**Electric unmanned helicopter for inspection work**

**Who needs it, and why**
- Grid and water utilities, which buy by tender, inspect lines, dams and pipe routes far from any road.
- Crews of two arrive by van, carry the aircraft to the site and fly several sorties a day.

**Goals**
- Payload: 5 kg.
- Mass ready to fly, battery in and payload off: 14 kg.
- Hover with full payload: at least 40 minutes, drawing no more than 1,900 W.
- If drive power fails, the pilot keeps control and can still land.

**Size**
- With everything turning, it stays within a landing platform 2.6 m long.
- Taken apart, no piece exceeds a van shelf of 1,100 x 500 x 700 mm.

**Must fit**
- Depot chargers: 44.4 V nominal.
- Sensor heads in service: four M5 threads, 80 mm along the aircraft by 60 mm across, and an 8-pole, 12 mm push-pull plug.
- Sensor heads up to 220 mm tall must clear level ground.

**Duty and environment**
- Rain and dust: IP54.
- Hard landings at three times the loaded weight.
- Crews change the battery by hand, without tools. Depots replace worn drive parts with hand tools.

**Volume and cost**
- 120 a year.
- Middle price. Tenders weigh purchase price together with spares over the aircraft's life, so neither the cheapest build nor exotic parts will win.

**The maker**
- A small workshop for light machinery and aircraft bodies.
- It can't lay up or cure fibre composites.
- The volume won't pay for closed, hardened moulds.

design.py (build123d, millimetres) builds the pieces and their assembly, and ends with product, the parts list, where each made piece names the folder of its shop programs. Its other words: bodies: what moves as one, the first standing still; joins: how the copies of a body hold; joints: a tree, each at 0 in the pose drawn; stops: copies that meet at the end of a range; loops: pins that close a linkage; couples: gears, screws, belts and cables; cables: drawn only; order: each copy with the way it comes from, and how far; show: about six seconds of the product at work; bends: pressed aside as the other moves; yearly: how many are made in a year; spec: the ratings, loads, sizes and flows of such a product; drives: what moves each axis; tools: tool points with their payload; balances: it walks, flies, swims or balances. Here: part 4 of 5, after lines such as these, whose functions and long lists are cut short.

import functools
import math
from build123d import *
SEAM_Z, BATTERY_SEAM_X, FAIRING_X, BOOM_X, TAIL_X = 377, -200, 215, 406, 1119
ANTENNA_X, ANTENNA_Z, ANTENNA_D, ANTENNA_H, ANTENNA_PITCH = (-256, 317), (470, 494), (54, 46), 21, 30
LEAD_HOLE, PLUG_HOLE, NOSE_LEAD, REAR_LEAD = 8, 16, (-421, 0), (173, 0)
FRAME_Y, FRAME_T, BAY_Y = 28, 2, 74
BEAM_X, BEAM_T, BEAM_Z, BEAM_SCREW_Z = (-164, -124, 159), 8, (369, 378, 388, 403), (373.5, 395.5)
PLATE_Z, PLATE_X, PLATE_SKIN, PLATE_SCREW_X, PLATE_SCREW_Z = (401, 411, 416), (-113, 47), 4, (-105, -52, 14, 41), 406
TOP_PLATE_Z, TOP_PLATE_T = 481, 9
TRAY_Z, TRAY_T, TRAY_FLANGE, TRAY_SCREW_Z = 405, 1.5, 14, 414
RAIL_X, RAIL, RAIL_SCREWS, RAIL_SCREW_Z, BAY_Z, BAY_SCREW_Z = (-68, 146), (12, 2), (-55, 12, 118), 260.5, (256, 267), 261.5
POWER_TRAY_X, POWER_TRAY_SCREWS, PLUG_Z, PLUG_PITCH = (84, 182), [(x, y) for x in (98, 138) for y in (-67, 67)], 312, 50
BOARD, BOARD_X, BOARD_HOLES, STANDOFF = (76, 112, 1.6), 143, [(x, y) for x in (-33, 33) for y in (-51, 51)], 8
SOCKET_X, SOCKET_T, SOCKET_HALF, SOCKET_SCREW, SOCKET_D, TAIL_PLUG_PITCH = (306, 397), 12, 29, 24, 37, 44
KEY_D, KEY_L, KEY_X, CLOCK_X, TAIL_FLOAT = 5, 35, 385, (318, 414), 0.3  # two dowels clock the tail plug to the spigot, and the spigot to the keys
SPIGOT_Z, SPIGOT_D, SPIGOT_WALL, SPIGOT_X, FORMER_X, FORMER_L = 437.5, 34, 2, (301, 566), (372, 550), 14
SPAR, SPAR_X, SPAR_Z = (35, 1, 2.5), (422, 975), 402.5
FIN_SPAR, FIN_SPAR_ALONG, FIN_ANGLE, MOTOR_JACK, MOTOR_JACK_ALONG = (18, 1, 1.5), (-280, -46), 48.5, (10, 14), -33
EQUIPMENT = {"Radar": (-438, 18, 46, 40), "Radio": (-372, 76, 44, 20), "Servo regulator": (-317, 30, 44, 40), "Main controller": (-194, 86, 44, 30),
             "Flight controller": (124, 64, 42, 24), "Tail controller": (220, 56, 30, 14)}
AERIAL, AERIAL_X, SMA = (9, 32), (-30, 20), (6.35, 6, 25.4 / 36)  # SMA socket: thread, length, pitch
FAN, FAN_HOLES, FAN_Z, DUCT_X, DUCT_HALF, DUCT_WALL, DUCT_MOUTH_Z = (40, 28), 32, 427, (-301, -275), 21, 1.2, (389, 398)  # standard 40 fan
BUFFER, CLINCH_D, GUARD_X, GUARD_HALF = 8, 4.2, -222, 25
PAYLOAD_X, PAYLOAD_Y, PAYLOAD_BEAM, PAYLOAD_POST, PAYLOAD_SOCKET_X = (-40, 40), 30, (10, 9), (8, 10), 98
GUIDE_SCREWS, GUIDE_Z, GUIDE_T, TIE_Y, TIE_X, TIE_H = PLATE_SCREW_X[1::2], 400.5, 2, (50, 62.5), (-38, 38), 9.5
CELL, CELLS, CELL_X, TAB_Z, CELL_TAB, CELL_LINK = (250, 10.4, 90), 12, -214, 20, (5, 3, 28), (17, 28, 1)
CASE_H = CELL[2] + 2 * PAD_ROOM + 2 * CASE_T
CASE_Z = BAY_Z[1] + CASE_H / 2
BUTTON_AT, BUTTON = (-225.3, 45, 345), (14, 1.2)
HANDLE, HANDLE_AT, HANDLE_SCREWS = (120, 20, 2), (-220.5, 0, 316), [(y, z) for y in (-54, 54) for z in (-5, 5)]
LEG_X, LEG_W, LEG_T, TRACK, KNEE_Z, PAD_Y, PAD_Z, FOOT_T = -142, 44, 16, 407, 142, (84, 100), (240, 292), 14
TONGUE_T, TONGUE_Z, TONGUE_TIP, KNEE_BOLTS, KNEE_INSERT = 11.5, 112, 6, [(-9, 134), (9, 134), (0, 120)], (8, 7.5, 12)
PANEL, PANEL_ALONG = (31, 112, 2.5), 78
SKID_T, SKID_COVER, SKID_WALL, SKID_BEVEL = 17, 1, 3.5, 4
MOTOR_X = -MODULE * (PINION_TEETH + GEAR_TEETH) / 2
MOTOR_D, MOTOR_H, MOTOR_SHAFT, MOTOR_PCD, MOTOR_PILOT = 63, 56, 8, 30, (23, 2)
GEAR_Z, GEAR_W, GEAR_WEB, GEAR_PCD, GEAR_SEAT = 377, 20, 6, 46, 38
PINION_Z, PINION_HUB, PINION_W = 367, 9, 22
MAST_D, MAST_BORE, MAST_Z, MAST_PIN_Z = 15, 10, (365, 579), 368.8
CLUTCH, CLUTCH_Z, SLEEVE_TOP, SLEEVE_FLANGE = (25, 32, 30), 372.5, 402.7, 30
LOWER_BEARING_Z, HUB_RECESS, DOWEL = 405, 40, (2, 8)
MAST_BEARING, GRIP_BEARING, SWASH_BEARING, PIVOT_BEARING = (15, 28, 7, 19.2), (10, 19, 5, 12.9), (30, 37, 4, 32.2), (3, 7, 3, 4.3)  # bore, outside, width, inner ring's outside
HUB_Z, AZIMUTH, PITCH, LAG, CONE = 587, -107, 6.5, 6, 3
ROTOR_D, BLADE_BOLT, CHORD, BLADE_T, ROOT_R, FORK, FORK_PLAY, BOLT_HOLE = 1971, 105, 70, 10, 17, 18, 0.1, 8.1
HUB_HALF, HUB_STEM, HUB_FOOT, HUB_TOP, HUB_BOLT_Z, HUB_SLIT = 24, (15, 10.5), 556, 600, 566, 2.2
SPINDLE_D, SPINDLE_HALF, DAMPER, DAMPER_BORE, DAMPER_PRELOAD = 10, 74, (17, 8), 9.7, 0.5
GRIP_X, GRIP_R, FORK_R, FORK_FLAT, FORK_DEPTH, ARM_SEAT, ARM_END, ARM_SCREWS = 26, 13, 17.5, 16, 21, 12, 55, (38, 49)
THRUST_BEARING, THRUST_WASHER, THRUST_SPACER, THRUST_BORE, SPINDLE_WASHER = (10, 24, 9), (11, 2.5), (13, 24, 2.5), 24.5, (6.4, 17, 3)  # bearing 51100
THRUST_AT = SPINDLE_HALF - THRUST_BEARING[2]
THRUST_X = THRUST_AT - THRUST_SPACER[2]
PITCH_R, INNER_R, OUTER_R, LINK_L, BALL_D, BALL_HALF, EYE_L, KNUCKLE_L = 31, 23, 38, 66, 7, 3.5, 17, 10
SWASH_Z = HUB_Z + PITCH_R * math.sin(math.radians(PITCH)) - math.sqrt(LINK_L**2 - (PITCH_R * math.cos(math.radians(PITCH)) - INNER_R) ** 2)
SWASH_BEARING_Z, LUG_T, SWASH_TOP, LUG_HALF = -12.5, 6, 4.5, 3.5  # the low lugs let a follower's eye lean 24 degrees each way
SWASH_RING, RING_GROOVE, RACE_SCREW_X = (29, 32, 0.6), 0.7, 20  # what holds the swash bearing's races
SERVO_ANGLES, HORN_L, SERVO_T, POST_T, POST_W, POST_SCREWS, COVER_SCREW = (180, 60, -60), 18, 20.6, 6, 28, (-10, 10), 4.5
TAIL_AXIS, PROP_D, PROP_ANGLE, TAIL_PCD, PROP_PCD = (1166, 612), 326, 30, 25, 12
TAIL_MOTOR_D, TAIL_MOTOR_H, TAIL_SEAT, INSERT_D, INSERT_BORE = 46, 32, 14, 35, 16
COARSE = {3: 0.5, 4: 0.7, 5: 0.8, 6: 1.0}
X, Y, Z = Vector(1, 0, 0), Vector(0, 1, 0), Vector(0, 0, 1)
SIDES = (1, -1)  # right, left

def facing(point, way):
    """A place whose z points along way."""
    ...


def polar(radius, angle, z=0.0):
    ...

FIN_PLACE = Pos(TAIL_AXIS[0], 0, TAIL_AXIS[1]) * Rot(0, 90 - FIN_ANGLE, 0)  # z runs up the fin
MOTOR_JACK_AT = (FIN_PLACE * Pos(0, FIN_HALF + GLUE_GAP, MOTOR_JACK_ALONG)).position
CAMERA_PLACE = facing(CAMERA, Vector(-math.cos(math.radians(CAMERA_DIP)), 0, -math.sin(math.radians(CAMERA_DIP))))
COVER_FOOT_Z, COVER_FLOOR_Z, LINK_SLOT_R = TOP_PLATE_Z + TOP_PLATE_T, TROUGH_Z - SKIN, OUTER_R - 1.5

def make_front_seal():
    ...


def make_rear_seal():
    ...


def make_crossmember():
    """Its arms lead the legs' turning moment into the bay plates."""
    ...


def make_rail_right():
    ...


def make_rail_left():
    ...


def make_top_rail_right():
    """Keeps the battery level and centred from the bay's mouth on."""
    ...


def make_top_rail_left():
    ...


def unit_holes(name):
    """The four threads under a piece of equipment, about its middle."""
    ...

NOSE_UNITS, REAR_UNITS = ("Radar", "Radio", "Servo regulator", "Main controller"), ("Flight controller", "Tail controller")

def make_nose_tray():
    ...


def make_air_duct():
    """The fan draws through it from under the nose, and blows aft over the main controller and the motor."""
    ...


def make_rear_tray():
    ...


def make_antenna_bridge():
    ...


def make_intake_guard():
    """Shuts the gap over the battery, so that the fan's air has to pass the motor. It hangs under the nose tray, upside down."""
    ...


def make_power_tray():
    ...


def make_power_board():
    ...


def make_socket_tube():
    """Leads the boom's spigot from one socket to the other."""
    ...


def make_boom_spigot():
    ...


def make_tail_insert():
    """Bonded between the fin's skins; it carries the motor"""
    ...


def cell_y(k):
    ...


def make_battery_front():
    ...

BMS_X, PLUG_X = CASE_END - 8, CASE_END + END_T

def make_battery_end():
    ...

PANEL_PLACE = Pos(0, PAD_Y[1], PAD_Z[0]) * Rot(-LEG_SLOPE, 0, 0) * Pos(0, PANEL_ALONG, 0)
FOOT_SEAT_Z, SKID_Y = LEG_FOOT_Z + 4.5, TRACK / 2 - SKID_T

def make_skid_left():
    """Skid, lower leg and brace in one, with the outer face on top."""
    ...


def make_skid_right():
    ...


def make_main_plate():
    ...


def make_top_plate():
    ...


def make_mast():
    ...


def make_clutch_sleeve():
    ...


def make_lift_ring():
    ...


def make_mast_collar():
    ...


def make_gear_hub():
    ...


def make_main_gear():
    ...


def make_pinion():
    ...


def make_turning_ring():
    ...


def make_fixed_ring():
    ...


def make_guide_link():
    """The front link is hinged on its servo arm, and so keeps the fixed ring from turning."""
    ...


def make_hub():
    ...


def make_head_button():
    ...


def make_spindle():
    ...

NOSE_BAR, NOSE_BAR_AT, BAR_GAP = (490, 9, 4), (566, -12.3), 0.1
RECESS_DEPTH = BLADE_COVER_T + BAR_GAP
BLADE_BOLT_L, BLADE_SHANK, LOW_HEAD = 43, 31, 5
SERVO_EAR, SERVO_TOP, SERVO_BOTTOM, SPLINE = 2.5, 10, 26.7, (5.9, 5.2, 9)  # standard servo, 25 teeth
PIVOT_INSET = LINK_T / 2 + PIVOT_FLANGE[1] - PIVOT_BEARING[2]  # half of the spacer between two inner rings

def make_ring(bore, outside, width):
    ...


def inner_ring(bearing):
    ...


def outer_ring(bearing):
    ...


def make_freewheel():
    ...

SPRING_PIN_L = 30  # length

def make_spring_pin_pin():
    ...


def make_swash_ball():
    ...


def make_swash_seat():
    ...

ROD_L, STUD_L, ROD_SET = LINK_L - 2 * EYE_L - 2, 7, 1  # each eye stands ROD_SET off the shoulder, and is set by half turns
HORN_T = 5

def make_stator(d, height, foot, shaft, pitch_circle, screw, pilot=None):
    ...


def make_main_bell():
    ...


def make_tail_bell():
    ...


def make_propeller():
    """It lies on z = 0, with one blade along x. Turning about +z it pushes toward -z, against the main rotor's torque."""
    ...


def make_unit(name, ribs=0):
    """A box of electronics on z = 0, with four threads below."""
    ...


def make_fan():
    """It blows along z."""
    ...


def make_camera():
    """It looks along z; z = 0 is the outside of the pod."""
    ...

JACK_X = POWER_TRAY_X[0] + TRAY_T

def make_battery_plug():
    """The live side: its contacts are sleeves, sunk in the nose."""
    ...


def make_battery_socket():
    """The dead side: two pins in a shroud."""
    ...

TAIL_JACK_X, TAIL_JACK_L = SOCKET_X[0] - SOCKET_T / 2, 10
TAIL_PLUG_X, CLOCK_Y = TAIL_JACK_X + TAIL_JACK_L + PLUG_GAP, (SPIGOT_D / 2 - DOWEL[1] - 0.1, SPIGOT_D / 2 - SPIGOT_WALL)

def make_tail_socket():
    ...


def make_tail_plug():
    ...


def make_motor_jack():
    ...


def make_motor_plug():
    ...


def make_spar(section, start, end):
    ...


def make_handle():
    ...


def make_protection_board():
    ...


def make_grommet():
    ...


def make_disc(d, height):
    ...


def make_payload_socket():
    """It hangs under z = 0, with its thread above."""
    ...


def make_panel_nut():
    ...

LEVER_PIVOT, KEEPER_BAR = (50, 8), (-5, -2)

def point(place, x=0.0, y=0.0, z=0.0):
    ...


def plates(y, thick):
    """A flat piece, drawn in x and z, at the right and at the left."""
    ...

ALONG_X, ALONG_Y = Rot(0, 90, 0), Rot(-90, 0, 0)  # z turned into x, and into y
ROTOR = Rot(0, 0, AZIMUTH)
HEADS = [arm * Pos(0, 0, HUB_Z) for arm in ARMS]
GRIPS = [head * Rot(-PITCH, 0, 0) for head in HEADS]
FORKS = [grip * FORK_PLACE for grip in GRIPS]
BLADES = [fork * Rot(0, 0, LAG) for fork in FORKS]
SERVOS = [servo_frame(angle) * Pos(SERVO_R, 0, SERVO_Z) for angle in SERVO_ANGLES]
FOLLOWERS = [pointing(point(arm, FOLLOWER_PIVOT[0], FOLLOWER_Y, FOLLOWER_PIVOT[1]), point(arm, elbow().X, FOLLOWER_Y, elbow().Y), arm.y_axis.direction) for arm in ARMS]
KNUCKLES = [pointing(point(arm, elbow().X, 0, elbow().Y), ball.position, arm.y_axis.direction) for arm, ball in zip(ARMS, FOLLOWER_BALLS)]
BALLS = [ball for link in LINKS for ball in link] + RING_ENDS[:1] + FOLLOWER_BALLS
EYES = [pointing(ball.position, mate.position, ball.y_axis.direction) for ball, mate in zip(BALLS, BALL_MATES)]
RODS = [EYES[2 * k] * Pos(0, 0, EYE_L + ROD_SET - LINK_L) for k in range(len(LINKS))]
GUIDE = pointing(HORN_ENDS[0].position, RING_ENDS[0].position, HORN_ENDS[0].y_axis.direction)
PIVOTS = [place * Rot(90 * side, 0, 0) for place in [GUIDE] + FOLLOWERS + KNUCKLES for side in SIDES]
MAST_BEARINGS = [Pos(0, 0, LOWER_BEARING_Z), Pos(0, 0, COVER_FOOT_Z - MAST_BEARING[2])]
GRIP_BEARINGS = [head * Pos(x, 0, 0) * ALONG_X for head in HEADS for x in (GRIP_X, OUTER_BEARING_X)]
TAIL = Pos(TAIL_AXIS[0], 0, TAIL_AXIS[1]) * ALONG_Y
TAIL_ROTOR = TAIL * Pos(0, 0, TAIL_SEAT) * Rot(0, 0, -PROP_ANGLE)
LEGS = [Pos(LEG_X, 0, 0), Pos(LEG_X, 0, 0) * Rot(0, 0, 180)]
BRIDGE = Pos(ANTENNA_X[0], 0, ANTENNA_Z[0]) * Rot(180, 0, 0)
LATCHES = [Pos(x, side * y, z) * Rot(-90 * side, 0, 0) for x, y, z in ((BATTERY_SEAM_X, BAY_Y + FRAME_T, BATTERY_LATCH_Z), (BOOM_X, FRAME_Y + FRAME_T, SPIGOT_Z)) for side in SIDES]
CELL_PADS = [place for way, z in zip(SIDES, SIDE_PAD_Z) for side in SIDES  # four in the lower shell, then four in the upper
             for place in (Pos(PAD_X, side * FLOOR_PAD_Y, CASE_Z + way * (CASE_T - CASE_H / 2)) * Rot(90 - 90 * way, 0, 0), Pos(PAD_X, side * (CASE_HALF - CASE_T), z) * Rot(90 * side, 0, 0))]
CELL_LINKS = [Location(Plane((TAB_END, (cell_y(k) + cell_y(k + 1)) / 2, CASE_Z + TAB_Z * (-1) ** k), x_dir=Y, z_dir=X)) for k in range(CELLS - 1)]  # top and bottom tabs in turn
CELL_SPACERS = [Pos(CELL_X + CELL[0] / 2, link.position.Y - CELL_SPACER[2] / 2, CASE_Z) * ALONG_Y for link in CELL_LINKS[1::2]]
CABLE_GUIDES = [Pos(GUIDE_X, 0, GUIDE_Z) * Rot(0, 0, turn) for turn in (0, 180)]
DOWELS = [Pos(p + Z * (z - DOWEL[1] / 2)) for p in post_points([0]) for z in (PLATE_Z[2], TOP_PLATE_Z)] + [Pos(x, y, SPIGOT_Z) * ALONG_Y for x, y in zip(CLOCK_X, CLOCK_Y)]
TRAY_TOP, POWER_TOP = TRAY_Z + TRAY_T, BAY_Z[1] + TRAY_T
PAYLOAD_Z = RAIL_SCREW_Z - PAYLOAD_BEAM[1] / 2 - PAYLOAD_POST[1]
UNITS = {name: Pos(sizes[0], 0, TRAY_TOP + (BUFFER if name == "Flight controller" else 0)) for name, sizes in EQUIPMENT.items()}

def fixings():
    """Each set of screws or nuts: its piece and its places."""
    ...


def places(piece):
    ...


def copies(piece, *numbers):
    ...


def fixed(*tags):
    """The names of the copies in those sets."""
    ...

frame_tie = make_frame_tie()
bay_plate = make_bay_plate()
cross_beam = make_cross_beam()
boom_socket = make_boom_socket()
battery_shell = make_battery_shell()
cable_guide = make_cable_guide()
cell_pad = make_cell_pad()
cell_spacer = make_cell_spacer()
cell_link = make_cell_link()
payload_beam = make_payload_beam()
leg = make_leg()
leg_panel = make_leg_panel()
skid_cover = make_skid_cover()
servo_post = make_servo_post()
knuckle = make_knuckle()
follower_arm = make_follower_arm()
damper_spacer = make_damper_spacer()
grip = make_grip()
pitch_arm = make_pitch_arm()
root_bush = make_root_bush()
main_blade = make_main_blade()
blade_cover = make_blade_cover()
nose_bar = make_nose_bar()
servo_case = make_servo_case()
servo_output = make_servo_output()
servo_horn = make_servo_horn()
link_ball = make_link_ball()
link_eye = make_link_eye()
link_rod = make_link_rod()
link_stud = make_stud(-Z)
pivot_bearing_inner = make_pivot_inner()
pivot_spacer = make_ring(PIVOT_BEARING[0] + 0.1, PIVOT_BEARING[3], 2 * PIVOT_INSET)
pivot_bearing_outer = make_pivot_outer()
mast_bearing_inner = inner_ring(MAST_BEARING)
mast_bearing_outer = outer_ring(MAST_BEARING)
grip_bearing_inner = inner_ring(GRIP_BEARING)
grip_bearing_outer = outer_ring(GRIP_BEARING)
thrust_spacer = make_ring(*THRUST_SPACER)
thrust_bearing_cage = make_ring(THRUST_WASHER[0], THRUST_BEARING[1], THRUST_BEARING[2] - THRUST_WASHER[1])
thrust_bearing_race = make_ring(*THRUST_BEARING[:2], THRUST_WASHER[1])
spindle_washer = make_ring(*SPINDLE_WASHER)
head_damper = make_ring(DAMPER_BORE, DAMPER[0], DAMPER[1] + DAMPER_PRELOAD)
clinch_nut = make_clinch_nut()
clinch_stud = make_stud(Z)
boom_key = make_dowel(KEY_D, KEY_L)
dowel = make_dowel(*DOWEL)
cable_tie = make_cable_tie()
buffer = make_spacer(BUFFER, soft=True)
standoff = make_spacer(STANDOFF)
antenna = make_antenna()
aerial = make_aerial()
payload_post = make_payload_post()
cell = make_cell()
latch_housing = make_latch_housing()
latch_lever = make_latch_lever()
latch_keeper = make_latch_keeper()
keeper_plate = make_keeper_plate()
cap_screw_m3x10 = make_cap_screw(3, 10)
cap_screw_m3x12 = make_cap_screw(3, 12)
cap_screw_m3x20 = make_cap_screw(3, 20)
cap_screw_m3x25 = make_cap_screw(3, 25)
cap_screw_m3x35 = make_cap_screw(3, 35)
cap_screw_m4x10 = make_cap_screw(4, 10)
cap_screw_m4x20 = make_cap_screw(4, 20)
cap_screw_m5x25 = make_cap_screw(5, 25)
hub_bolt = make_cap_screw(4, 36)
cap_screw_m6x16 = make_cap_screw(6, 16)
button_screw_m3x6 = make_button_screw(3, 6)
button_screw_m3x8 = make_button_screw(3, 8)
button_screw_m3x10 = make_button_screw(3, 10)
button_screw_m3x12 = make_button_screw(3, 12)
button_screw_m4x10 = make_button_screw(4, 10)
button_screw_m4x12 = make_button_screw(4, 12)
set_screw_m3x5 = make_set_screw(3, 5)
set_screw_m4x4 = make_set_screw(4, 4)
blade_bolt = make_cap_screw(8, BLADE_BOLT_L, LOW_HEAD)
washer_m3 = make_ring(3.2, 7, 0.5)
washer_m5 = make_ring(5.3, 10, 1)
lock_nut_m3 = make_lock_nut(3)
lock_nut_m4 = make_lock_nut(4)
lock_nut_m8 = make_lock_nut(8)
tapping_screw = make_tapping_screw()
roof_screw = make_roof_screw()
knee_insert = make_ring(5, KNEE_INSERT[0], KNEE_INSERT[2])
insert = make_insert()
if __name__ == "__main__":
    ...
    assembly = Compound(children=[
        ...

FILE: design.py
        *[place * frame_tie for place in plates(FRAME_Y + FRAME_T, FRAME_T)],  # Frame tie
        *[place * bay_plate for place in plates(BAY_Y, FRAME_T)],  # Bay plate
        *[Pos(x, 0, 0) * cross_beam for x in BEAM_X],  # Cross beam
        Pos(LEG_X, 0, 0) * make_crossmember(),  # Crossmember-1
        Location() * make_rail_right(),  # Rail right-1
        Location() * make_rail_left(),  # Rail left-1
        Location() * make_top_rail_right(),  # Top rail right-1
        Location() * make_top_rail_left(),  # Top rail left-1
        *[Pos(x, 0, RAIL_SCREW_Z) * payload_beam for x in PAYLOAD_X],  # Payload beam
        Location() * make_air_duct(),  # Air duct-1
        Pos(0, 0, TRAY_Z) * make_nose_tray(),  # Nose tray-1
        Pos(0, 0, TRAY_Z) * make_rear_tray(),  # Rear tray-1
        BRIDGE * make_antenna_bridge(),  # Antenna bridge-1
        Pos(0, 0, TRAY_Z) * Rot(180, 0, 0) * make_intake_guard(),  # Intake guard-1
        Pos(0, 0, BAY_Z[1]) * make_power_tray(),  # Power tray-1
        Pos(BOARD_X, 0, POWER_TOP + STANDOFF) * make_power_board(),  # Power board-1
        *[Pos(x, 0, SPIGOT_Z) * boom_socket for x in SOCKET_X],  # Boom socket
        Pos(TAIL_JACK_X, 0, SPIGOT_Z) * ALONG_X * make_socket_tube(),  # Socket tube-1
        *[place * cable_guide for place in CABLE_GUIDES],  # Cable guide
        Pos(SPIGOT_X[0], 0, SPIGOT_Z) * ALONG_X * make_boom_spigot(),  # Boom spigot-1
        TAIL * make_tail_insert(),  # Tail insert-1
        Location() * make_battery_front(),  # Battery front-1

        Location() * make_battery_end(),  # Battery end-1
        *[place * battery_shell for place in (Pos(0, 0, BAY_Z[1]), Pos(0, 0, BAY_Z[1] + CASE_H) * Rot(180, 0, 0))],  # Battery shell
        *[place * cell_pad for place in CELL_PADS],  # Cell pad
        *[place * cell_spacer for place in CELL_SPACERS],  # Cell spacer
        *[place * cell_link for place in CELL_LINKS],  # Cell link
        *[place * leg for place in LEGS],  # Leg
        *[place * PANEL_PLACE * Pos(0, 0, -PANEL[2]) * leg_panel for place in LEGS],  # Leg panel
        Pos(0, SKID_Y, 0) * Rot(90, 0, 0) * make_skid_right(),  # Skid right-1
        Pos(0, -SKID_Y, 0) * Rot(90, 0, 0) * make_skid_left(),  # Skid left-1
        *[place * skid_cover for place in plates(SKID_Y - SKID_COVER, SKID_COVER)],  # Skid cover
        Location() * make_main_plate(),  # Main plate-1
        Pos(0, 0, TOP_PLATE_Z) * make_top_plate(),  # Top plate-1
        *[servo * Pos(0, SERVO_T, 0) * servo_post for servo in SERVOS],  # Servo post
        ROTOR * Pos(0, 0, MAST_Z[0]) * make_mast(),  # Mast-1
        ROTOR * Pos(0, 0, MAST_Z[0]) * make_clutch_sleeve(),  # Clutch sleeve-1
        Pos(0, 0, SLEEVE_TOP) * make_lift_ring(),  # Lift ring-1
        ROTOR * Pos(0, 0, COVER_FOOT_Z) * make_mast_collar(),  # Mast collar-1
        Pos(0, 0, CLUTCH_Z) * make_gear_hub(),  # Gear hub-1
        Pos(0, 0, GEAR_Z) * make_main_gear(),  # Main gear-1
        Pos(MOTOR_X, 0, PINION_Z) * make_pinion(),  # Pinion-1
        ROTOR * Pos(0, 0, SWASH_Z) * make_turning_ring(),  # Turning ring-1
        Pos(0, 0, SWASH_Z) * make_fixed_ring(),  # Fixed ring-1
        *[place * knuckle for place in KNUCKLES],  # Knuckle
        GUIDE * make_guide_link(),  # Guide link-1
        *[place * follower_arm for place in FOLLOWERS],  # Follower arm
        HEADS[0] * make_hub(),  # Hub-1
        Pos(0, 0, HUB_TOP) * make_head_button(),  # Head button-1
        HEADS[0] * ALONG_X * make_spindle(),  # Spindle-1
        *[head * Pos(HUB_HALF, 0, 0) * ALONG_X * damper_spacer for head in HEADS],  # Damper spacer
        *[place * grip for place in GRIPS],  # Grip
        *[place * pitch_arm for place in GRIPS],  # Pitch arm
        *[blade * Rot(turn, 0, 0) * root_bush for blade in BLADES for turn in (0, 180)],  # Root bush
        *[place * main_blade for place in BLADES],  # Main blade
        *[place * Pos(0, 0, -BLADE_T / 2) * blade_cover for place in BLADES],  # Blade cover
        *[place * Pos(*NOSE_BAR_AT, RECESS_DEPTH - BLADE_T / 2) * nose_bar for place in BLADES],  # Nose bar
        Pos(MOTOR_X, 0, PLATE_Z[2]) * make_stator(MOTOR_D, MOTOR_H, 6, MOTOR_SHAFT, MOTOR_PCD, 4, MOTOR_PILOT),  # Main motor stator-1
        Pos(MOTOR_X, 0, PLATE_Z[2]) * make_main_bell(),  # Main motor bell-1
        TAIL * Pos(0, 0, TAIL_SEAT) * make_stator(TAIL_MOTOR_D, TAIL_MOTOR_H, 4, 4, TAIL_PCD, 3),  # Tail motor stator-1
        TAIL_ROTOR * make_tail_bell(),  # Tail motor bell-1
        TAIL_ROTOR * Pos(0, 0, TAIL_MOTOR_H) * make_propeller(),  # Tail propeller-1
        *[place * servo_case for place in SERVOS],  # Servo case
        *[place * servo_output for place in SERVOS],  # Servo output
        *[place * servo_horn for place in SERVOS],  # Servo horn
        *[place * link_ball for place in BALLS],  # Link ball
        *[place * link_eye for place in EYES],  # Link eye
        *[place * link_rod for place in RODS],  # Link rod
        *[eye * Pos(0, 0, 6 - EYE_L) * link_stud for eye in EYES[-3:]],  # Link stud
        *[place * pivot_bearing_inner for place in PIVOTS],  # Pivot bearing inner
        *[place * pivot_bearing_outer for place in PIVOTS],  # Pivot bearing outer
        *[place * Pos(0, 0, -PIVOT_INSET) * pivot_spacer for place in PIVOTS[::2]],  # Pivot spacer
        *[place * mast_bearing_inner for place in MAST_BEARINGS],  # Mast bearing inner
        *[place * mast_bearing_outer for place in MAST_BEARINGS],  # Mast bearing outer
        *[place * grip_bearing_inner for place in GRIP_BEARINGS],  # Grip bearing inner
        *[place * grip_bearing_outer for place in GRIP_BEARINGS],  # Grip bearing outer
        Pos(0, 0, SWASH_Z + SWASH_BEARING_Z) * inner_ring(SWASH_BEARING),  # Swash bearing inner-1
        Pos(0, 0, SWASH_Z + SWASH_BEARING_Z) * outer_ring(SWASH_BEARING),  # Swash bearing outer-1
        Pos(0, 0, SWASH_Z) * make_swash_ball(),  # Swash ball-1
        Pos(0, 0, SWASH_Z) * make_swash_seat(),  # Swash ball seat-1
        Pos(0, 0, SWASH_Z + SWASH_BEARING_Z - SWASH_RING[2]) * make_ring(*SWASH_RING),  # Swash retaining ring-1
        *[head * Pos(THRUST_X, 0, 0) * ALONG_X * thrust_spacer for head in HEADS],  # Thrust spacer
        *[head * Pos(THRUST_AT, 0, 0) * ALONG_X * thrust_bearing_cage for head in HEADS],  # Thrust bearing cage
        *[head * Pos(SPINDLE_HALF - THRUST_WASHER[1], 0, 0) * ALONG_X * thrust_bearing_race for head in HEADS],  # Thrust bearing race
        *[head * Pos(SPINDLE_HALF, 0, 0) * ALONG_X * spindle_washer for head in HEADS],  # Spindle washer
        *[head * Pos(HUB_HALF - DAMPER[1], 0, 0) * ALONG_X * head_damper for head in HEADS],  # Head damper
        Pos(0, 0, CLUTCH_Z) * make_freewheel(),  # Freewheel-1
        ROTOR * Pos(0, SPRING_PIN_L / 2, MAST_PIN_Z) * ALONG_Y * Rot(0, 0, 90) * make_spring_pin_pin(),  # Mast pin-1
        *[Pos(KEY_X, 0, SPIGOT_Z + side * SOCKET_SCREW) * ALONG_X * boom_key for side in SIDES],  # Boom key
        *[place * dowel for place in DOWELS],  # Dowel
        *[place * Pos(x, 0, 0) * cable_tie for place in CABLE_GUIDES for x in TIE_X],  # Cable tie
        Pos(*NOSE_LEAD, TRAY_Z) * make_grommet(),  # Grommet-1
        UNITS["Radar"] * make_unit("Radar"),  # Radar-1
        UNITS["Radio"] * make_unit("Radio", 5),  # Radio-1
        UNITS["Servo regulator"] * make_unit("Servo regulator", 4),  # Servo regulator-1
        UNITS["Main controller"] * make_unit("Main controller", 7),  # Main controller-1
        UNITS["Flight controller"] * make_unit("Flight controller"),  # Flight controller-1
        UNITS["Tail controller"] * make_unit("Tail controller", 4),  # Tail controller-1
        *[UNITS["Radio"] * Pos(x, 0, EQUIPMENT["Radio"][3]) * aerial for x in AERIAL_X],  # Radio aerial
        Pos(DUCT_X[1], 0, FAN_Z) * ALONG_X * make_fan(),  # Fan-1
        *[UNITS["Flight controller"] * facing((x, y, 0), -Z) * buffer for x, y in unit_holes("Flight controller")],  # Buffer
        *[Pos(BOARD_X + x, y, POWER_TOP) * standoff for x, y in BOARD_HOLES],  # Standoff
        *[Pos(x, 0, z) * antenna for x, z in zip(ANTENNA_X, ANTENNA_Z)],  # Antenna
        CAMERA_PLACE * make_camera(),  # Camera-1
        facing((TAIL_X + 3, 0, 410), -X) * make_disc(16, 3),  # Tail light-1
        *[Pos(CELL_X + CELL[0] / 2, cell_y(k), CASE_Z) * cell for k in range(CELLS)],  # Cell
        Pos(BMS_X, 0, CASE_Z) * make_protection_board(),  # Protection board-1
        facing(BUTTON_AT, -X) * make_disc(*BUTTON),  # Power button-1
        Pos(HANDLE_AT) * make_handle(),  # Battery handle-1
        Pos(PAYLOAD_SOCKET_X, 0, BAY_Z[1]) * make_payload_socket(),  # Payload socket-1
        Pos(PAYLOAD_SOCKET_X, 0, POWER_TOP) * make_panel_nut(),  # Socket nut-1
        *[Pos(x, side * PAYLOAD_Y, PAYLOAD_Z) * payload_post for x in PAYLOAD_X for side in SIDES],  # Payload post
        Pos(PLUG_X, 0, PLUG_Z) * make_battery_plug(),  # Battery plug-1
        Pos(JACK_X, 0, PLUG_Z) * make_battery_socket(),  # Battery socket-1
        Pos(TAIL_PLUG_X, 0, SPIGOT_Z) * make_tail_plug(),  # Tail plug-1
        Pos(TAIL_JACK_X, 0, SPIGOT_Z) * make_tail_socket(),  # Tail socket-1
        facing(MOTOR_JACK_AT, Y) * make_motor_jack(),  # Tail motor socket-1
        facing(MOTOR_JACK_AT, Y) * make_motor_plug(),  # Tail motor plug-1
        Pos(SPAR_X[0], 0, SPAR_Z) * ALONG_X * make_spar(SPAR, *SPAR_X),  # Boom spar-1
        FIN_PLACE * Pos(0, 0, FIN_SPAR_ALONG[0]) * make_spar(FIN_SPAR, *FIN_SPAR_ALONG),  # Fin spar-1
        Location() * make_front_seal(),  # Front seal-1
        Location() * make_rear_seal(),  # Rear seal-1
        *[place * latch_housing for place in LATCHES],  # Latch housing
        *[place * latch_lever for place in LATCHES],  # Latch lever
        *[place * latch_keeper for place in LATCHES],  # Latch keeper
        *[place * keeper_plate for place in LATCHES],  # Keeper plate
        *[place * cap_screw_m3x10 for place in places("Cap screw M3x10")],  # Cap screw M3x10
        *[place * cap_screw_m3x12 for place in places("Cap screw M3x12")],  # Cap screw M3x12
        *[place * cap_screw_m3x20 for place in places("Cap screw M3x20")],  # Cap screw M3x20
        *[place * cap_screw_m3x25 for place in places("Cap screw M3x25")],  # Cap screw M3x25
        *[place * cap_screw_m3x35 for place in places("Cap screw M3x35")],  # Cap screw M3x35
        *[place * cap_screw_m4x10 for place in places("Cap screw M4x10")],  # Cap screw M4x10
        *[place * cap_screw_m4x20 for place in places("Cap screw M4x20")],  # Cap screw M4x20
        *[place * cap_screw_m5x25 for place in places("Cap screw M5x25")],  # Cap screw M5x25
        *[place * hub_bolt for place in places("Hub bolt")],  # Hub bolt
        *[place * cap_screw_m6x16 for place in places("Cap screw M6x16")],  # Cap screw M6x16
        *[place * button_screw_m3x6 for place in places("Button screw M3x6")],  # Button screw M3x6
        *[place * button_screw_m3x8 for place in places("Button screw M3x8")],  # Button screw M3x8
        *[place * button_screw_m3x10 for place in places("Button screw M3x10")],  # Button screw M3x10
        *[place * button_screw_m3x12 for place in places("Button screw M3x12")],  # Button screw M3x12
        *[place * button_screw_m4x10 for place in places("Button screw M4x10")],  # Button screw M4x10
        *[place * button_screw_m4x12 for place in places("Button screw M4x12")],  # Button screw M4x12
        *[place * set_screw_m3x5 for place in places("Set screw M3x5")],  # Set screw M3x5
        *[place * set_screw_m4x4 for place in places("Set screw M4x4")],  # Set screw M4x4
        *[place * blade_bolt for place in places("Blade bolt")],  # Blade bolt
        *[place * washer_m3 for place in places("Washer M3")],  # Washer M3
        *[place * washer_m5 for place in places("Washer M5")],  # Washer M5
        *[place * clinch_nut for place in places("Clinch nut")],  # Clinch nut
        *[place * clinch_stud for place in places("Clinch stud")],  # Clinch stud
        *[place * lock_nut_m3 for place in places("Lock nut M3")],  # Lock nut M3
        *[place * lock_nut_m4 for place in places("Lock nut M4")],  # Lock nut M4
        *[place * lock_nut_m8 for place in places("Lock nut M8")],  # Lock nut M8
        *[place * tapping_screw for place in places("Tapping screw")],  # Tapping screw
        *[place * roof_screw for place in places("Roof screw")],  # Roof screw
        *[place * Pos(0, 0, -KNEE_INSERT[2]) * knee_insert for place in places("Knee insert")],  # Knee insert
        *[place * insert for place in places("Insert")],  # Insert
    ])


# ---- The product
GREY, DARK, BLACK, BRIGHT = "#8b8b8d paint", "#4b4a49 paint", "black anodised", "aluminium"
AL6, AL7, AL5, LAMINATE = "aluminium 6061-T6", "aluminium 7075-T6", "aluminium 5052-H32", "phenolic laminate"
MADE = {
    ("ABS", GREY): ["Cowl right", "Cowl left", "Belly right", "Belly left", "Fairing right", "Fairing left", "Boom right", "Boom left"],
    ("ABS", "dark grey plastic"): ["Sill"],
    ("PA12", GREY): ["Nose cap", "Belly vent right", "Belly vent left", "Cowl vent right", "Cowl vent left", "Mast cover", "Antenna pad", "Battery front"],
    ("PA12", "#2b2b2c paint"): ["Sensor pod", "Inlet grille"],
    ("PA12", "dark grey plastic"): ["Fairing rib", "Fairing former", "Root former", "Boom former", "Cowl bracket right", "Cowl bracket left", "Battery end", "Keel pad", "Cable guide", "Top rail right", "Top rail left", "Air duct",
                                    "Fin root", "Fin head", "Roof spine", "Roof rib"],
    ("resin", "white plastic"): ["End cap"],
    ("foam", "black foam"): ["Cell pad", "Cell spacer"],
    ("copper", "copper"): ["Cell link"],
    ("rubber EPDM", "black rubber"): ["Link seal"],
    (LAMINATE, DARK): ["Leg", "Skid right", "Skid left", "Skid cover"],
    (LAMINATE, "#1d1d1e paint"): ["Leg panel"],
    (LAMINATE, "#dcdcdc paint"): ["Main blade", "Blade cover"],
    ("acetal (POM)", "white plastic"): ["Main gear"],
    ("FR4", "green"): ["Power board"],
    (AL5, BRIGHT): ["Nose tray", "Rear tray", "Antenna bridge", "Power tray", "Battery shell"],
    (AL5, BLACK): ["Intake guard"],
    (AL6, BLACK): ["Side frame", "Frame tie", "Bay plate", "Cross beam", "Boom socket", "Tail insert"],
    (AL6, BRIGHT): ["Rail right", "Rail left", "Payload beam", "Socket tube", "Boom spigot", "Lift ring", "Root bush"],
    (AL7, BLACK): ["Crossmember", "Main plate", "Top plate", "Servo post", "Mast collar", "Gear hub", "Fixed ring", "Knuckle", "Guide link", "Follower arm", "Pitch arm", "Head button"],
    (AL7, BRIGHT): ["Turning ring", "Hub", "Grip"],
    ("alloy steel 42CrMo4", "steel"): ["Spindle"],
    ("stainless steel 304", "steel"): ["Nose bar"],
    ("case-hardening steel 16MnCr5", "steel"): ["Clutch sleeve", "Pinion"],
    ("alloy steel 42CrMo4", "brass"): ["Mast"],
    ("brass C360", "brass"): ["Damper spacer"]}


def xyz(v):
    return [round(c, 4) + 0.0 for c in Vector(v)]


def thread(d, start, way, length, male=False, pitch=None):
    return {"male": male, "d": d, "pitch": pitch or COARSE[d], "from": xyz(start), "to": xyz(Vector(start) + way * length)}


def unit(name, material, finish, grams, *threads):
    return {"bought": name, "material": material, "finish": finish, "grams": grams, **({"threads": list(threads)} if threads else {})}


def electronics(piece, name, finish, grams, *more):
    return unit(name, "aluminium", finish, grams, *(thread(3, (x, y, 0), Z, 6) for x, y in unit_holes(piece)), *more)


MAIN_MOTOR, TAIL_MOTOR = "brushless outrunner motor 63 x 56, 270 KV, 44 V, 3 kW, 4 kW peak, shaft 8", "brushless outrunner motor 46 x 32, 230 KV, 44 V, 550 W"
THRUST, SEAL_TAPE = "thrust ball bearing of size 51100, 10 x 24 x 9, greased, C0 15.3 kN", "closed-cell EPDM foam sealing tape, self-adhesive, 1.4 thick"
SERVO, BALL_LINK, LATCH = "hobby servo standard, sealed, metal gears, 7.4 V, 3.2 N m", "ball link M3, ball 7", "flush draw latch 76 x 36 with safety catch, 900 N"
BOUGHT = {
    "Main motor stator": unit(MAIN_MOTOR, "steel", BLACK, 390, *(thread(4, polar(MOTOR_PCD / 2, 90 * k), Z, 7) for k in range(4))),
    "Main motor bell": unit(MAIN_MOTOR, "steel", BRIGHT, 230),
    "Tail motor stator": unit(TAIL_MOTOR, "steel", BLACK, 95, *(thread(3, polar(TAIL_PCD / 2, 90 * k), Z, 7) for k in range(4))),
    "Tail motor bell": unit(TAIL_MOTOR, "steel", BLACK, 60, *(thread(3, (side * PROP_PCD / 2, 0, TAIL_MOTOR_H), -Z, 5.5) for side in SIDES)),
    "Tail propeller": unit("three-blade pusher propeller, diameter 326, pitch 150, carbon", "carbon fibre", "#242424 plastic", 32),
    "Servo case": unit(SERVO, "aluminium", "black plastic", 62),
    "Servo output": unit(SERVO, "steel", "steel", 3, thread(3, (0, SPLINE[1], 0), Y, 6)),
    "Servo horn": unit("servo horn 25 T spline, 18 long", "aluminium", BLACK, 2.5, thread(3, (HORN_L, BALL_HALF, 0), Y, HORN_T)),
    "Link ball": unit(BALL_LINK, "steel", "steel", 1),
    "Link eye": unit(BALL_LINK, "PA6", "black plastic", 0.7, thread(3, (0, 0, -EYE_L), Z, 7)),
    "Link rod": unit("link rod M3 x 44, threaded at both ends", "titanium", "blackened steel", 4, thread(3, (0, 0, 0), -Z, STUD_L, True), thread(3, (0, 0, ROD_L), Z, STUD_L, True)),
    "Link stud": {"bought": "ROD M3x10"},
    "Pivot bearing inner": unit("flanged ball bearing F683ZZ, 3 x 7 x 3, with a 0.2 shim on its inner ring", "steel", "steel", 0.2),
    "Pivot bearing outer": unit("flanged ball bearing F683ZZ, 3 x 7 x 3, with a 0.2 shim on its inner ring", "steel", "steel", 0.4),
    "Pivot spacer": unit("spacer ring 3.1 x 4.3 x 0.6, steel", "steel", "steel", 0.03),
    "Mast bearing inner": {"bought": "BEARING 6902"}, "Mast bearing outer": {"bought": "BEARING 6902"},
    "Grip bearing inner": {"bought": "BEARING 6800"}, "Grip bearing outer": {"bought": "BEARING 6800"},
    "Swash bearing inner": unit("thin section ball bearing 6706, 30 x 37 x 4", "steel", "steel", 3),
    "Swash bearing outer": unit("thin section ball bearing 6706, 30 x 37 x 4", "steel", "steel", 5),
    "Swash ball": unit("spherical plain bearing GE15C, 15 x 26 x 12", "steel", "brass", 12),
    "Swash ball seat": unit("spherical plain bearing GE15C, 15 x 26 x 12", "steel", "steel", 13),
    "Swash retaining ring": unit("spiral retaining ring for a 30 shaft, light duty, 29 x 32 x 0.6", "spring steel", "steel", 0.7) | {"flexible": True},
    "Thrust spacer": {"bought": "ISO7089 M12"},
    "Thrust bearing cage": unit(THRUST, "steel", "steel", 12.4),
    "Thrust bearing race": unit(THRUST, "steel", "steel", 7.6),
    "Spindle washer": unit("heavy washer DIN 7349, 6.4 x 17 x 3", "steel", "zinc steel", 4.6),
    "Head damper": unit("rubber damper ring 9.7 x 17 x 8.5, 90 Shore A", "rubber NBR", "black rubber", 1.4),
    "Freewheel": unit("drawn cup roller clutch with two needle bearings HFL2530, 25 x 32 x 30, 66 N m", "steel", "steel", 44),
    "Mast pin": unit("slotted spring pin ISO 8752 4 x 30, heavy duty, 11.24 kN", "spring steel", "blackened steel", 1.77),
    "Boom key": {"bought": "ISO2338 5x35"},
    "Boom spar": unit("carbon tube, square, 35 x 35 x 1, 553 long", "carbon fibre", "black plastic", 113),
    "Fin spar": unit("carbon tube, square, 18 x 18 x 1, 234 long", "carbon fibre", "black plastic", 24),
    "Front seal": unit(SEAL_TAPE, "foam", "black foam", 0.8),
    "Rear seal": unit(SEAL_TAPE, "foam", "black foam", 0.8),
    "Radar": electronics("Radar", "obstacle radar module 77 GHz, 12 V 3 W", "black plastic", 45),
    "Radio": electronics("Radio", "data and video radio module 1.4 GHz, 7 to 14 V 8 W, with heat sink and two SMA sockets", BLACK, 85, *(thread(SMA[0], (x, 0, EQUIPMENT["Radio"][3]), Z, SMA[1], True, SMA[2]) for x in AERIAL_X)),
    "Radio aerial": unit("helical stub aerial 1.4 GHz, SMA, 32 long", "ABS", "black plastic", 4, thread(SMA[0], (0, 0, 0), Z, SMA[1] + 1, False, SMA[2])),
    "Fan": unit("fan 40 x 40 x 28, 12 V 8 W, 11 l/s, 450 Pa, IP54", "PBT-GF30", "black plastic", 50),
    "Servo regulator": electronics("Servo regulator", "regulator module 60 V to 7.4 V 12 A, with heat sink and a protected 2S 6 Wh back-up cell with thermistor", BLACK, 80),
    "Main controller": electronics("Main controller", "brushless speed controller 14S 120 A with governor and heat sink", BRIGHT, 180),
    "Flight controller": electronics("Flight controller", "flight controller with dual inertial sensors and barometer, 5 V 3 W", "orange plastic", 70),
    "Tail controller": electronics("Tail controller", "brushless speed controller 14S 30 A with heat sink", BRIGHT, 38),
    "Buffer": unit("rubber buffer mount 8 x 8 M3, stud and tapped hole", "rubber", "black rubber", 1.5, thread(3, (0, 0, 0), -Z, 5, True), thread(3, (0, 0, BUFFER), -Z, 5.5)),
    "Standoff": unit("male-female hexagon standoff M3 x 8 + 5, brass", "brass", "brass", 1.6, thread(3, (0, 0, 0), -Z, 5, True), thread(3, (0, 0, STANDOFF), -Z, 5.5)),
    "Antenna": unit("satellite positioning antenna with receiver and compass, 5 V 0.5 W", "ABS", "#232323 plastic", 40, *(thread(3, (side * ANTENNA_PITCH / 2, 0, 0), Z, 6) for side in SIDES)),
    "Camera": unit("pilot-view camera module 14 x 14, 12 V 1 W", "ABS", "black plastic", 4),
    "Tail light": unit("LED module, white, 5 V 1 W", "aluminium", "white plastic", 2),
    "Cell": unit("lithium pouch cell, 3.7 V, 34 Ah, 10.4 x 90 x 250, with tabs", "lithium cell", BRIGHT, 475),
    "Protection board": unit("protection and balancing board 12S 150 A with fuse, thermistor and 13-way balance socket", "FR4", "green plastic", 100),
    "Power button": unit("membrane push button switch 14 mm, sealed, self-adhesive, 24 V 50 mA", "PET", "black plastic", 0.5),
    "Battery handle": unit("flat strap handle 120 x 20, steel core, lifts 25 on sliding ends, 300 N", "PVC", "black plastic", 14),
    "Payload socket": unit("push-pull panel socket 12 mm, 8 poles, 5 A, sealed", "PA6", "black plastic", 6, thread(12, (0, 0, 0), Z, 6, True, 0.75)),
    "Socket nut": unit("panel nut M12 x 0.75", "brass", "steel", 1, thread(12, (0, 0, 0), Z, 2, False, 0.75)),
    "Payload post": unit("male-female hexagon standoff M5 x 10 + 8, stainless", "stainless steel", "steel", 4.4, thread(5, (0, 0, PAYLOAD_POST[1]), Z, 8, True), thread(5, (0, 0, 0), Z, 8)),
    "Battery plug": unit("blind-mate battery plug, keyed, 2 touch-proof sleeves and signal, anti-spark, 150 A", "PA6", "black plastic", 24),
    "Battery socket": unit("blind-mate battery socket, keyed, 2 floating pins in a shroud and signal, 150 A", "PA6", "black plastic", 26),
    "Tail plug": unit("blind-mate plug, 5 poles of 3.5, 30 A", "PA6", "black plastic", 11),
    "Tail socket": unit("blind-mate socket, 5 floating poles of 3.5, 30 A", "PA6", "black plastic", 11),
    "Tail motor socket": unit("push-pull panel socket 10 mm, keyed, 3 poles, 25 A, sealed", "PA6", "black plastic", 3),
    "Tail motor plug": unit("push-pull plug 10 mm, keyed, 3 poles, 25 A, with latch", "PA6", "black plastic", 3),
    "Latch housing": unit(LATCH, "PA6-GF30", "#262626 plastic", 17),
    "Latch lever": unit(LATCH, "aluminium", "#626264 paint", 8),
    "Latch keeper": unit("keeper for flush draw latch 76 x 36", "PA6-GF30", "#262626 plastic", 5),
    "Keeper plate": unit("keeper for flush draw latch 76 x 36", "stainless steel", "steel", 7),
    "Tapping screw": {"bought": "TAPPING 2.9x9.5"},
    "Roof screw": unit("countersunk thread-forming screw for plastics 3 x 10, stainless", "stainless steel", "steel", 0.5, thread(3, (0, 0, -1.5), -Z, 8.5, True, -1.35)),
    "Knee insert": unit("self-tapping steel insert M5, M8 x 1 outside, 12 long", "steel", "zinc steel", 2.6, thread(KNEE_INSERT[0], (0, 0, 0), Z, KNEE_INSERT[2], True, -1), thread(5, (0, 0, 0), Z, KNEE_INSERT[2])),
    "Clinch nut": {"bought": "CLINCH M3"},
    "Clinch stud": {"bought": "STUD M3x10"},
    "Blade bolt": unit("low head socket blade bolt M8 x 43, plain shank 31, class 12.9", "steel", "blackened steel", 20, thread(8, (0, 0, -BLADE_SHANK), -Z, BLADE_BOLT_L - BLADE_SHANK, True, 1.25)),
    "Hub bolt": unit("socket head hub bolt M4 x 36, plain shank 27, class 12.9", "steel", "blackened steel", 4.5, thread(4, (0, 0, -27), -Z, 9, True)),
    "Dowel": {"bought": "ISO2338 2x8"},
    "Grommet": unit("open grommet, 7 bore, 14 flange, for a 10 hole in 1.5 sheet", "rubber", "black rubber", 0.7),
    "Cable tie": unit("cable tie 2.5 x 100, nylon, 80 N", "PA66", "black plastic", 0.3) | {"flexible": True},
    "Insert": {"bought": "INSERT M3x4"}}
# Every screw in metal takes medium thread locker, which the joins leave out
STANDARDS = {"Cap screw": "ISO4762", "Button screw": "ISO7380", "Set screw": "ISO4026", "Lock nut": "ISO10511", "Washer": "ISO7089"}
SERVO_NAMES = ("front servo", "right servo", "left servo")
LATCH_NAMES = ("right battery latch", "left battery latch", "right boom latch", "left boom latch")
LINK_NAMES = ("right link", "left link", "pitch link 1", "pitch link 2")


def pieces():
    made = {name: {"folder": name.lower().replace(" ", "_"), "material": material, "finish": finish} for (material, finish), names in MADE.items() for name in names}
    screws = {piece: {"bought": piece.replace(kind, standard)} for piece, _ in fixings().values() for kind, standard in STANDARDS.items() if piece.startswith(kind)}
    return made | BOUGHT | screws


def pivot_rings(ring, *eyes):
    """The bearings of the guide link (0), the follower arms (1, 2) and the knuckles (3, 4)."""
    spacers = [f"Pivot spacer-{eye + 1}" for eye in eyes if ring == "inner"]
    return [name for eye in eyes for name in copies(f"Pivot bearing {ring}", 2 * eye + 1, 2 * eye + 2)] + spacers


def bodies():
    out = {
        "frame": ["Main plate-1"],
        "rotor": ["Mast-1", "Clutch sleeve-1", "Mast pin-1", "Lift ring-1", "Mast collar-1", "Gear hub-1", "Main gear-1", "Freewheel-1", "Hub-1", "Head button-1", "Spindle-1", *copies("Grip bearing inner", 1, 2, 3, 4), *pivot_rings("inner", 1, 2),
                  *(name for piece in ("Mast bearing inner", "Head damper", "Damper spacer", "Thrust bearing race", "Spindle washer") for name in copies(piece, 1, 2)), *fixed("collar", "gear washers", "gear", "spindle", "head button", "followers", "hub bolt", "hub nut")],
        "motor": ["Main motor bell-1", "Pinion-1", *fixed("pinion")],
        "tail rotor": ["Tail motor bell-1", "Tail propeller-1", *fixed("propeller")],
        "battery": ["Battery front-1", "Battery end-1", "Protection board-1", "Power button-1", "Battery handle-1", "Battery plug-1", *copies("Cell", *range(1, CELLS + 1)), *copies("Cell pad", *range(1, 9)),
                    *copies("Cell link", *range(1, CELLS)), *copies("Cell spacer", *range(1, CELLS // 2)),
                    *(name for piece in ("Battery shell", "Latch keeper", "Keeper plate") for name in copies(piece, 1, 2)), *fixed("battery plug", "protection board", "battery end", "battery inserts", "battery keepers", "handle")],
        "boom": ["Boom spigot-1", "Boom right-1", "Boom left-1", "Root former-1", "Boom former-1", "Tail insert-1", "End cap-1", "Tail light-1", "Tail plug-1", "Tail motor stator-1", *copies("Boom key", 1, 2),
                 "Boom spar-1", "Fin spar-1", "Fin root-1", "Fin head-1", "Tail motor socket-1", "Tail motor plug-1", *copies("Dowel", 7, 8), *copies("Latch housing", 3, 4), *fixed("boom inserts", "boom latches", "tail motor")],
        **{name: [f"Latch lever-{k + 1}"] for k, name in enumerate(LATCH_NAMES)},
        "swash ball": ["Swash ball-1"],
        "turning ring": ["Turning ring-1", "Swash ball seat-1", "Swash bearing inner-1", "Swash retaining ring-1", *copies("Link ball", 5, 7, 10, 11), *fixed("follower balls", "pitch balls")],
        "fixed ring": ["Fixed ring-1", "Swash bearing outer-1", *copies("Link ball", 2, 4, 9), *fixed("ring balls", "race washers", "race")],
        "guide link": ["Guide link-1", "Link stud-1", "Link eye-9", *pivot_rings("outer", 0)]}
    for k, name in enumerate(SERVO_NAMES):
        out[name] = [f"Servo output-{k + 1}", f"Servo horn-{k + 1}", *fixed(("horn", k), ("horn ball", k)), *(copies("Link ball", 2 * k - 1) if k else pivot_rings("inner", 0))]
    for k, name in enumerate(LINK_NAMES):
        out[name] = [f"Link rod-{k + 1}", *copies("Link eye", 2 * k + 1, 2 * k + 2)]
    for k, n in enumerate((1, 2)):
        out[f"grip {n}"] = [f"Grip-{n}", f"Pitch arm-{n}", f"Thrust spacer-{n}", f"Thrust bearing cage-{n}", f"Link ball-{2 * n + 4}", *copies("Grip bearing outer", 2 * n - 1, 2 * n), *fixed(("pitch arm", k), ("arm ball", k), ("blade bolt", k), ("blade nut", k))]
        out[f"blade {n}"] = [f"Main blade-{n}", f"Blade cover-{n}", f"Nose bar-{n}", *copies("Root bush", 2 * n - 1, 2 * n)]
        out[f"follower {n}"] = [f"Follower arm-{n}", *pivot_rings("outer", n), *pivot_rings("inner", n + 2), *fixed(("elbow", k))]
        out[f"follower link {n}"] = [f"Knuckle-{n}", f"Link stud-{n + 1}", f"Link eye-{n + 9}", *pivot_rings("outer", n + 2)]
    return out

def joins():
    glued = [("Fairing former-1", "Side frame-1"), ("Fairing former-1", "Side frame-2"), ("Antenna-2", "Antenna pad-1"), ("Camera-1", "Sensor pod-1"), ("Tail light-1", "End cap-1"), ("Keel pad-1", "Crossmember-1"),
             ("Boom spigot-1", "Root former-1"), ("Boom spigot-1", "Boom former-1"), ("Boom right-1", "Boom left-1"), ("Tail plug-1", "Boom spigot-1"), ("Power button-1", "Battery front-1"), ("Air duct-1", "Nose tray-1")]
    glued += [("Boom spar-1", other) for other in ("Root former-1", "Boom former-1", "Fin root-1")] + [("Fin spar-1", "Fin root-1"), ("Dowel-7", "Boom spigot-1"), ("Dowel-8", "Root former-1")]
    glued += [("Fin head-1", other) for other in ("Fin spar-1", "Tail insert-1", "Tail motor socket-1")] + [("Roof spine-1", "Antenna-1"), ("Front seal-1", "Roof spine-1")]
    glued += [(seal, "Mast cover-1") for seal in ("Rear seal-1", *copies("Link seal", 1, 2, 3))]
    glued += [(f"Cell spacer-{n}", f"Cell-{2 * n}") for n in range(1, CELLS // 2)]
    for n, hand in ((1, "right"), (2, "left")):
        glued += [(f"Belly {hand}-1", other) for other in (f"Sill-{n}", f"Belly vent {hand}-1")]
        glued += [(f"Fairing {hand}-1", other) for other in (f"Cowl vent {hand}-1", "Fairing rib-1", "Roof rib-1", "Fairing former-1", "Inlet grille-1", "Antenna pad-1")]
        glued += [(f"Boom {hand}-1", other) for other in ("Root former-1", "Boom former-1", "Fin root-1", "Fin head-1", "Tail insert-1", "End cap-1")]
        glued += [(f"Battery shell-{n}", other) for other in ("Battery front-1", *copies("Cell pad", *range(4 * n - 3, 4 * n + 1)))]
        glued += [(f"Boom key-{n}", "Root former-1"), (f"Boom socket-{n}", "Socket tube-1"), (f"Blade cover-{n}", f"Main blade-{n}"), (f"Nose bar-{n}", f"Main blade-{n}")]
        glued += [(f"Leg panel-{n}", f"Leg-{n}"), (f"Skid cover-{n}", f"Skid {hand}-1"), *((bush, f"Main blade-{n}") for bush in copies("Root bush", 2 * n - 1, 2 * n))]
    pressed = [("Freewheel-1", "Gear hub-1"), ("Mast pin-1", "Mast-1"), ("Mast pin-1", "Clutch sleeve-1"), ("Tail motor plug-1", "Tail motor socket-1")]
    pressed += [(f"Dowel-{n}", f"Servo post-{(n + 1) // 2}") for n in range(1, 7)]
    sheets = {"nose tray nuts": "Nose tray-1", "rear tray nuts": "Rear tray-1", "bridge nuts": "Antenna bridge-1", "power tray nuts": "Power tray-1"}
    for k, hand in enumerate(("right", "left")):
        sheets |= {("frame nuts", k): f"Side frame-{k + 1}", ("rail nuts", k): f"Rail {hand}-1", ("latch studs", k): f"Bay plate-{k + 1}"}
    pressed += [(name, sheet) for tag, sheet in sheets.items() for name in fixed(tag)]
    glued += [("Swash ball seat-1", "Turning ring-1"), ("Swash bearing inner-1", "Turning ring-1"), ("Swash bearing outer-1", "Fixed ring-1"), ("Mast bearing outer-1", "Main plate-1"), ("Mast bearing outer-2", "Top plate-1"), ("Pinion-1", "Main motor bell-1")]  # retaining compound
    glued += [(f"Grip bearing outer-{n}", f"Grip-{(n + 1) // 2}") for n in (1, 2, 3, 4)]
    glued += [(f"Mast bearing inner-{n}", "Mast-1") for n in (1, 2)]
    glued += [(name, eye) for k, eye in enumerate(["Guide link-1", *copies("Follower arm", 1, 2), *copies("Knuckle", 1, 2)]) for name in pivot_rings("outer", k)]
    glued += [(f"Link stud-{n}", f"Link eye-{n + 8}") for n in (1, 2, 3)] + [(f"Link rod-{(n + 1) // 2}", f"Link eye-{n}") for n in range(1, 9)]  # thread locker, once the lengths are set
    pressed += [(name, "Battery front-1") for name in fixed("battery inserts")] + [(name, "Root former-1") for name in fixed("boom inserts")]  # set in hot
    pressed += [(name, "Air duct-1") for name in fixed("duct inserts")]
    soldered = [(f"Cell link-{n}", f"Cell-{n + k}") for n in range(1, CELLS) for k in (0, 1)]
    welded = [("Battery shell-1", "Battery shell-2")]  # by laser, in stitches, before foam and cells go in
    tied = [(f"Cable tie-{n}", f"Cable guide-{(n + 1) // 2}") for n in (1, 2, 3, 4)]
    return [[*pair, how] for how, pairs in (("glue", glued), ("press", pressed), ("weld", welded), ("solder", soldered), ("tie", tied), ("clamp", [("Hub-1", "Mast-1")])) for pair in pairs]


def joint(name, kind, on, at, axis, moves=None, **more):
    return {"name": name, "type": kind, "on": on, "moves": moves or name, "at": xyz(at), "axis": xyz(axis), **more}


def joints():
    swash = (0, 0, SWASH_Z)
    out = [joint("rotor", "hinge", "frame", (0, 0, LOWER_BEARING_Z), -Z), joint("motor", "hinge", "frame", (MOTOR_X, 0, PLATE_Z[2]), Z),
           joint("battery", "slide", "frame", (BATTERY_SEAM_X, 0, CASE_Z), -X, range=[0, 305], comes_out=True, after=dict.fromkeys(LATCH_NAMES[:2], 60), holds_by=["Latch lever-1", "Keeper plate-1"]),
           joint("boom", "slide", "frame", (BOOM_X, 0, SPIGOT_Z), X, range=[0, 110], comes_out=True, after=dict.fromkeys(LATCH_NAMES[2:], 60), holds_by=["Latch lever-3", "Keeper plate-3"]),
           joint("tail rotor", "hinge", "boom", TAIL_ROTOR.position, Y),
           *(joint(name, "hinge", "frame", servo.position, -servo.y_axis.direction, range=[-45, 45]) for name, servo in zip(SERVO_NAMES, SERVOS)),
           joint("collective", "slide", "rotor", swash, Z, "swash ball", range=[-9, 11]), joint("cyclic", "ball", "swash ball", swash, Z, "turning ring", range=[-14, 14]), joint("fixed ring", "hinge", "turning ring", swash, Z),
           joint("guide link", "hinge", SERVO_NAMES[0], GUIDE.position, GUIDE.y_axis.direction)]
    for k, (name, on, place) in enumerate(zip(LATCH_NAMES, ("frame", "frame", "boom", "boom"), LATCHES)):
        out.append(joint(name, "hinge", on, point(place, LEVER_PIVOT[0], 0, LEVER_PIVOT[1]), place.y_axis.direction, range=[0, 103], holds_by=[f"Latch lever-{k + 1}", f"Latch housing-{k + 1}"]))
    for k, (name, on) in enumerate(zip(LINK_NAMES, (*SERVO_NAMES[1:], "turning ring", "turning ring"))):
        out.append(joint(name, "ball", on, EYES[2 * k].position, EYES[2 * k].z_axis.direction))
    for k, n in enumerate((1, 2)):
        out += [joint(f"pitch {n}", "hinge", "rotor", point(HEADS[k], GRIP_X), -HEADS[k].x_axis.direction, f"grip {n}", range=[-11 - PITCH, 22 - PITCH]),
                joint(f"fold {n}", "hinge", f"grip {n}", FORKS[k].position, FORKS[k].z_axis.direction, f"blade {n}", range=[-105, 93], holds_by=[f"Root bush-{2 * n}", f"Grip-{n}"]),
                joint(f"follower {n}", "hinge", "rotor", FOLLOWERS[k].position, FOLLOWERS[k].y_axis.direction),
                joint(f"follower link {n}", "hinge", f"follower {n}", KNUCKLES[k].position, KNUCKLES[k].y_axis.direction)]
    return out


def loops():
    ends = [*zip(LINK_NAMES, ("fixed ring", "fixed ring", "grip 1", "grip 2"), BALLS[1:8:2]), *zip(("guide link", "follower link 1", "follower link 2"), ("fixed ring", "turning ring", "turning ring"), BALLS[8:])]
    return [{"type": "ball", "between": [link, other], "at": xyz(ball.position), "axis": xyz(ball.y_axis.direction)} for link, other, ball in ends]


def put(names, way=None, travel=60):
    names = [names] if isinstance(names, str) else list(names)
    return {"put": names, **({"from": xyz(way), "travel": travel} if way else {})}


def fit(*tags, travel=45):
    """The steps that drive those sets of screws, each along its own axis."""
    steps = []
    for tag in tags:
        ways = {}
        for name, place in zip(fixed(tag), fixings()[tag][1]):
            ways.setdefault(tuple(xyz(place.z_axis.direction)), []).append(name)
        steps += [put(names, way, travel) for way, names in ways.items()]
    return steps


def group(name, steps, way, travel=60):
    return [{"group": name, "steps": steps}, put("@" + name, way, travel)]


def bearing(piece, n):
    return [f"{piece} inner-{n}", f"{piece} outer-{n}"]


def link_end(k):
    return put([f"Link eye-{k + 1}", f"Link ball-{k + 1}"], EYES[k].z_axis.direction, 30)


def link_steps(k):
    return [put(f"Link rod-{k + 1}"), link_end(2 * k), link_end(2 * k + 1)]


def pivot_steps(eye):
    first, second = (put(bearing("Pivot bearing", n + 1), PIVOTS[n].z_axis.direction, 20) for n in (2 * eye, 2 * eye + 1))
    return [first, put(f"Pivot spacer-{eye + 1}", second["from"], 20), second]


def hinged_link_steps(piece, eye, k):
    return [put(piece), *pivot_steps(eye), put(f"Link stud-{k - 7}", EYES[k].z_axis.direction, 20), link_end(k)]


def drive_steps():
    steps = [put("Main plate-1"), put(bearing("Mast bearing", 1), -Z), *group("motor", [put(["Main motor stator-1", "Main motor bell-1"]), put("Pinion-1", -Z), *fit("pinion")], Z), *fit("motor")]
    for k, name in enumerate(SERVO_NAMES):
        out, n = -SERVOS[k].y_axis.direction, k + 1
        link = link_steps(k - 1) if k else hinged_link_steps("Guide link-1", 0, 8)
        steps += group(name, [put(f"Servo post-{n}"), put(f"Dowel-{2 * n - 1}", -Z), put(f"Dowel-{2 * n}", Z), put([f"Servo case-{n}", f"Servo output-{n}"], out), *fit(("ears", k)), put(f"Servo horn-{n}", out), *fit(("horn", k)), *group(name + " link", link, out), *fit(("horn ball", k))], Z, 130)
    gear = [put("Gear hub-1"), put("Freewheel-1", Z), put("Main gear-1", -Z), *fit("gear washers", "gear"), put("Clutch sleeve-1", -Z)]
    return steps + [*fit("post feet"), put("Top plate-1", Z), *fit("top plate"), put(bearing("Mast bearing", 2), Z), put("Mast-1", Z, 170), put("Mast collar-1", Z, 100), *fit("collar"), put("Lift ring-1", -Z), *group("gear", gear, -Z), put("Mast pin-1", ROTOR.y_axis.direction, 90)]


def frame_steps():
    nose = [put("Nose tray-1"), *fit("nose tray nuts", travel=20), put("Grommet-1", Z), put([f"{name}-1" for name in NOSE_UNITS], Z), put("Intake guard-1", -Z), *fit("nose units", "guard"),
            put(copies("Radio aerial", 1, 2), Z), *group("fan", [put("Air duct-1"), *fit("duct inserts"), put("Fan-1", X), *fit("fan")], Z)]
    rear = [put("Rear tray-1"), *fit("rear tray nuts", travel=20), *group("flight controller", [put("Flight controller-1"), put(copies("Buffer", 1, 2, 3, 4), -Z)], Z), put("Tail controller-1", Z), *fit("rear units")]
    socket = [put("Socket tube-1"), put("Boom socket-1", -X), put("Boom socket-2", X), put("Tail socket-1", -X), *fit("tail socket")]
    frames, bays, rails = [], [], []
    for k, (hand, out) in enumerate((("right", Y), ("left", -Y))):
        frames += group(f"{hand} frame", [put(f"Side frame-{k + 1}"), *fit(("frame nuts", k))], out)
        bays += group(f"{hand} bay plate", [put(f"Bay plate-{k + 1}"), put(fixed(("latch studs", k)), -out)], out)
        rails += group(f"{hand} rail", [put(f"Rail {hand}-1"), *fit(("rail nuts", k))], -Z)
    power = [put("Power tray-1"), *fit("power tray nuts"), put("Battery socket-1", X, 120), *fit("battery socket"), put("Payload socket-1", -Z), put("Socket nut-1", Z, 20),
             put(copies("Standoff", 1, 2, 3, 4), Z), put("Power board-1", Z, 70), *fit("board"), *rails, *fit("power tray")]
    return [*frames, *fit("main plate"), put("Frame tie-1", Y), put("Frame tie-2", -Y), *fit("frame ties"), put("Cable guide-1", Y), put("Cable guide-2", -Y), *fit("cable guides"), *group("nose tray", nose, -X, 330), *group("rear tray", rear, Z, 80), put(copies("Cross beam", 1, 2, 3), -Z), *fit("beams"),
            *group("front antenna", [put("Antenna bridge-1"), *fit("bridge nuts", travel=20), put("Antenna-1", Z), *fit("antenna")], Z), *fit("trays"), *group("socket", socket, Z, 80),
            put("Fairing former-1", X), *fit("sockets"), put("Cowl bracket right-1", Y), put("Cowl bracket left-1", -Y), *fit("brackets"),
            *bays, *fit("bay plates"), put("Top rail right-1", -Z, 120), put("Top rail left-1", -Z, 120), *fit("top rails"), put("Crossmember-1", -Z), *fit("crossmember"), put("Keel pad-1", -Z),
            *group("power tray", power, -Z, 90), *fit("rails"), put(copies("Payload beam", 1, 2), -Z), *fit("payload beams"), put(copies("Cable tie", 1, 2, 3, 4)) | {"in_place": "tied"}]
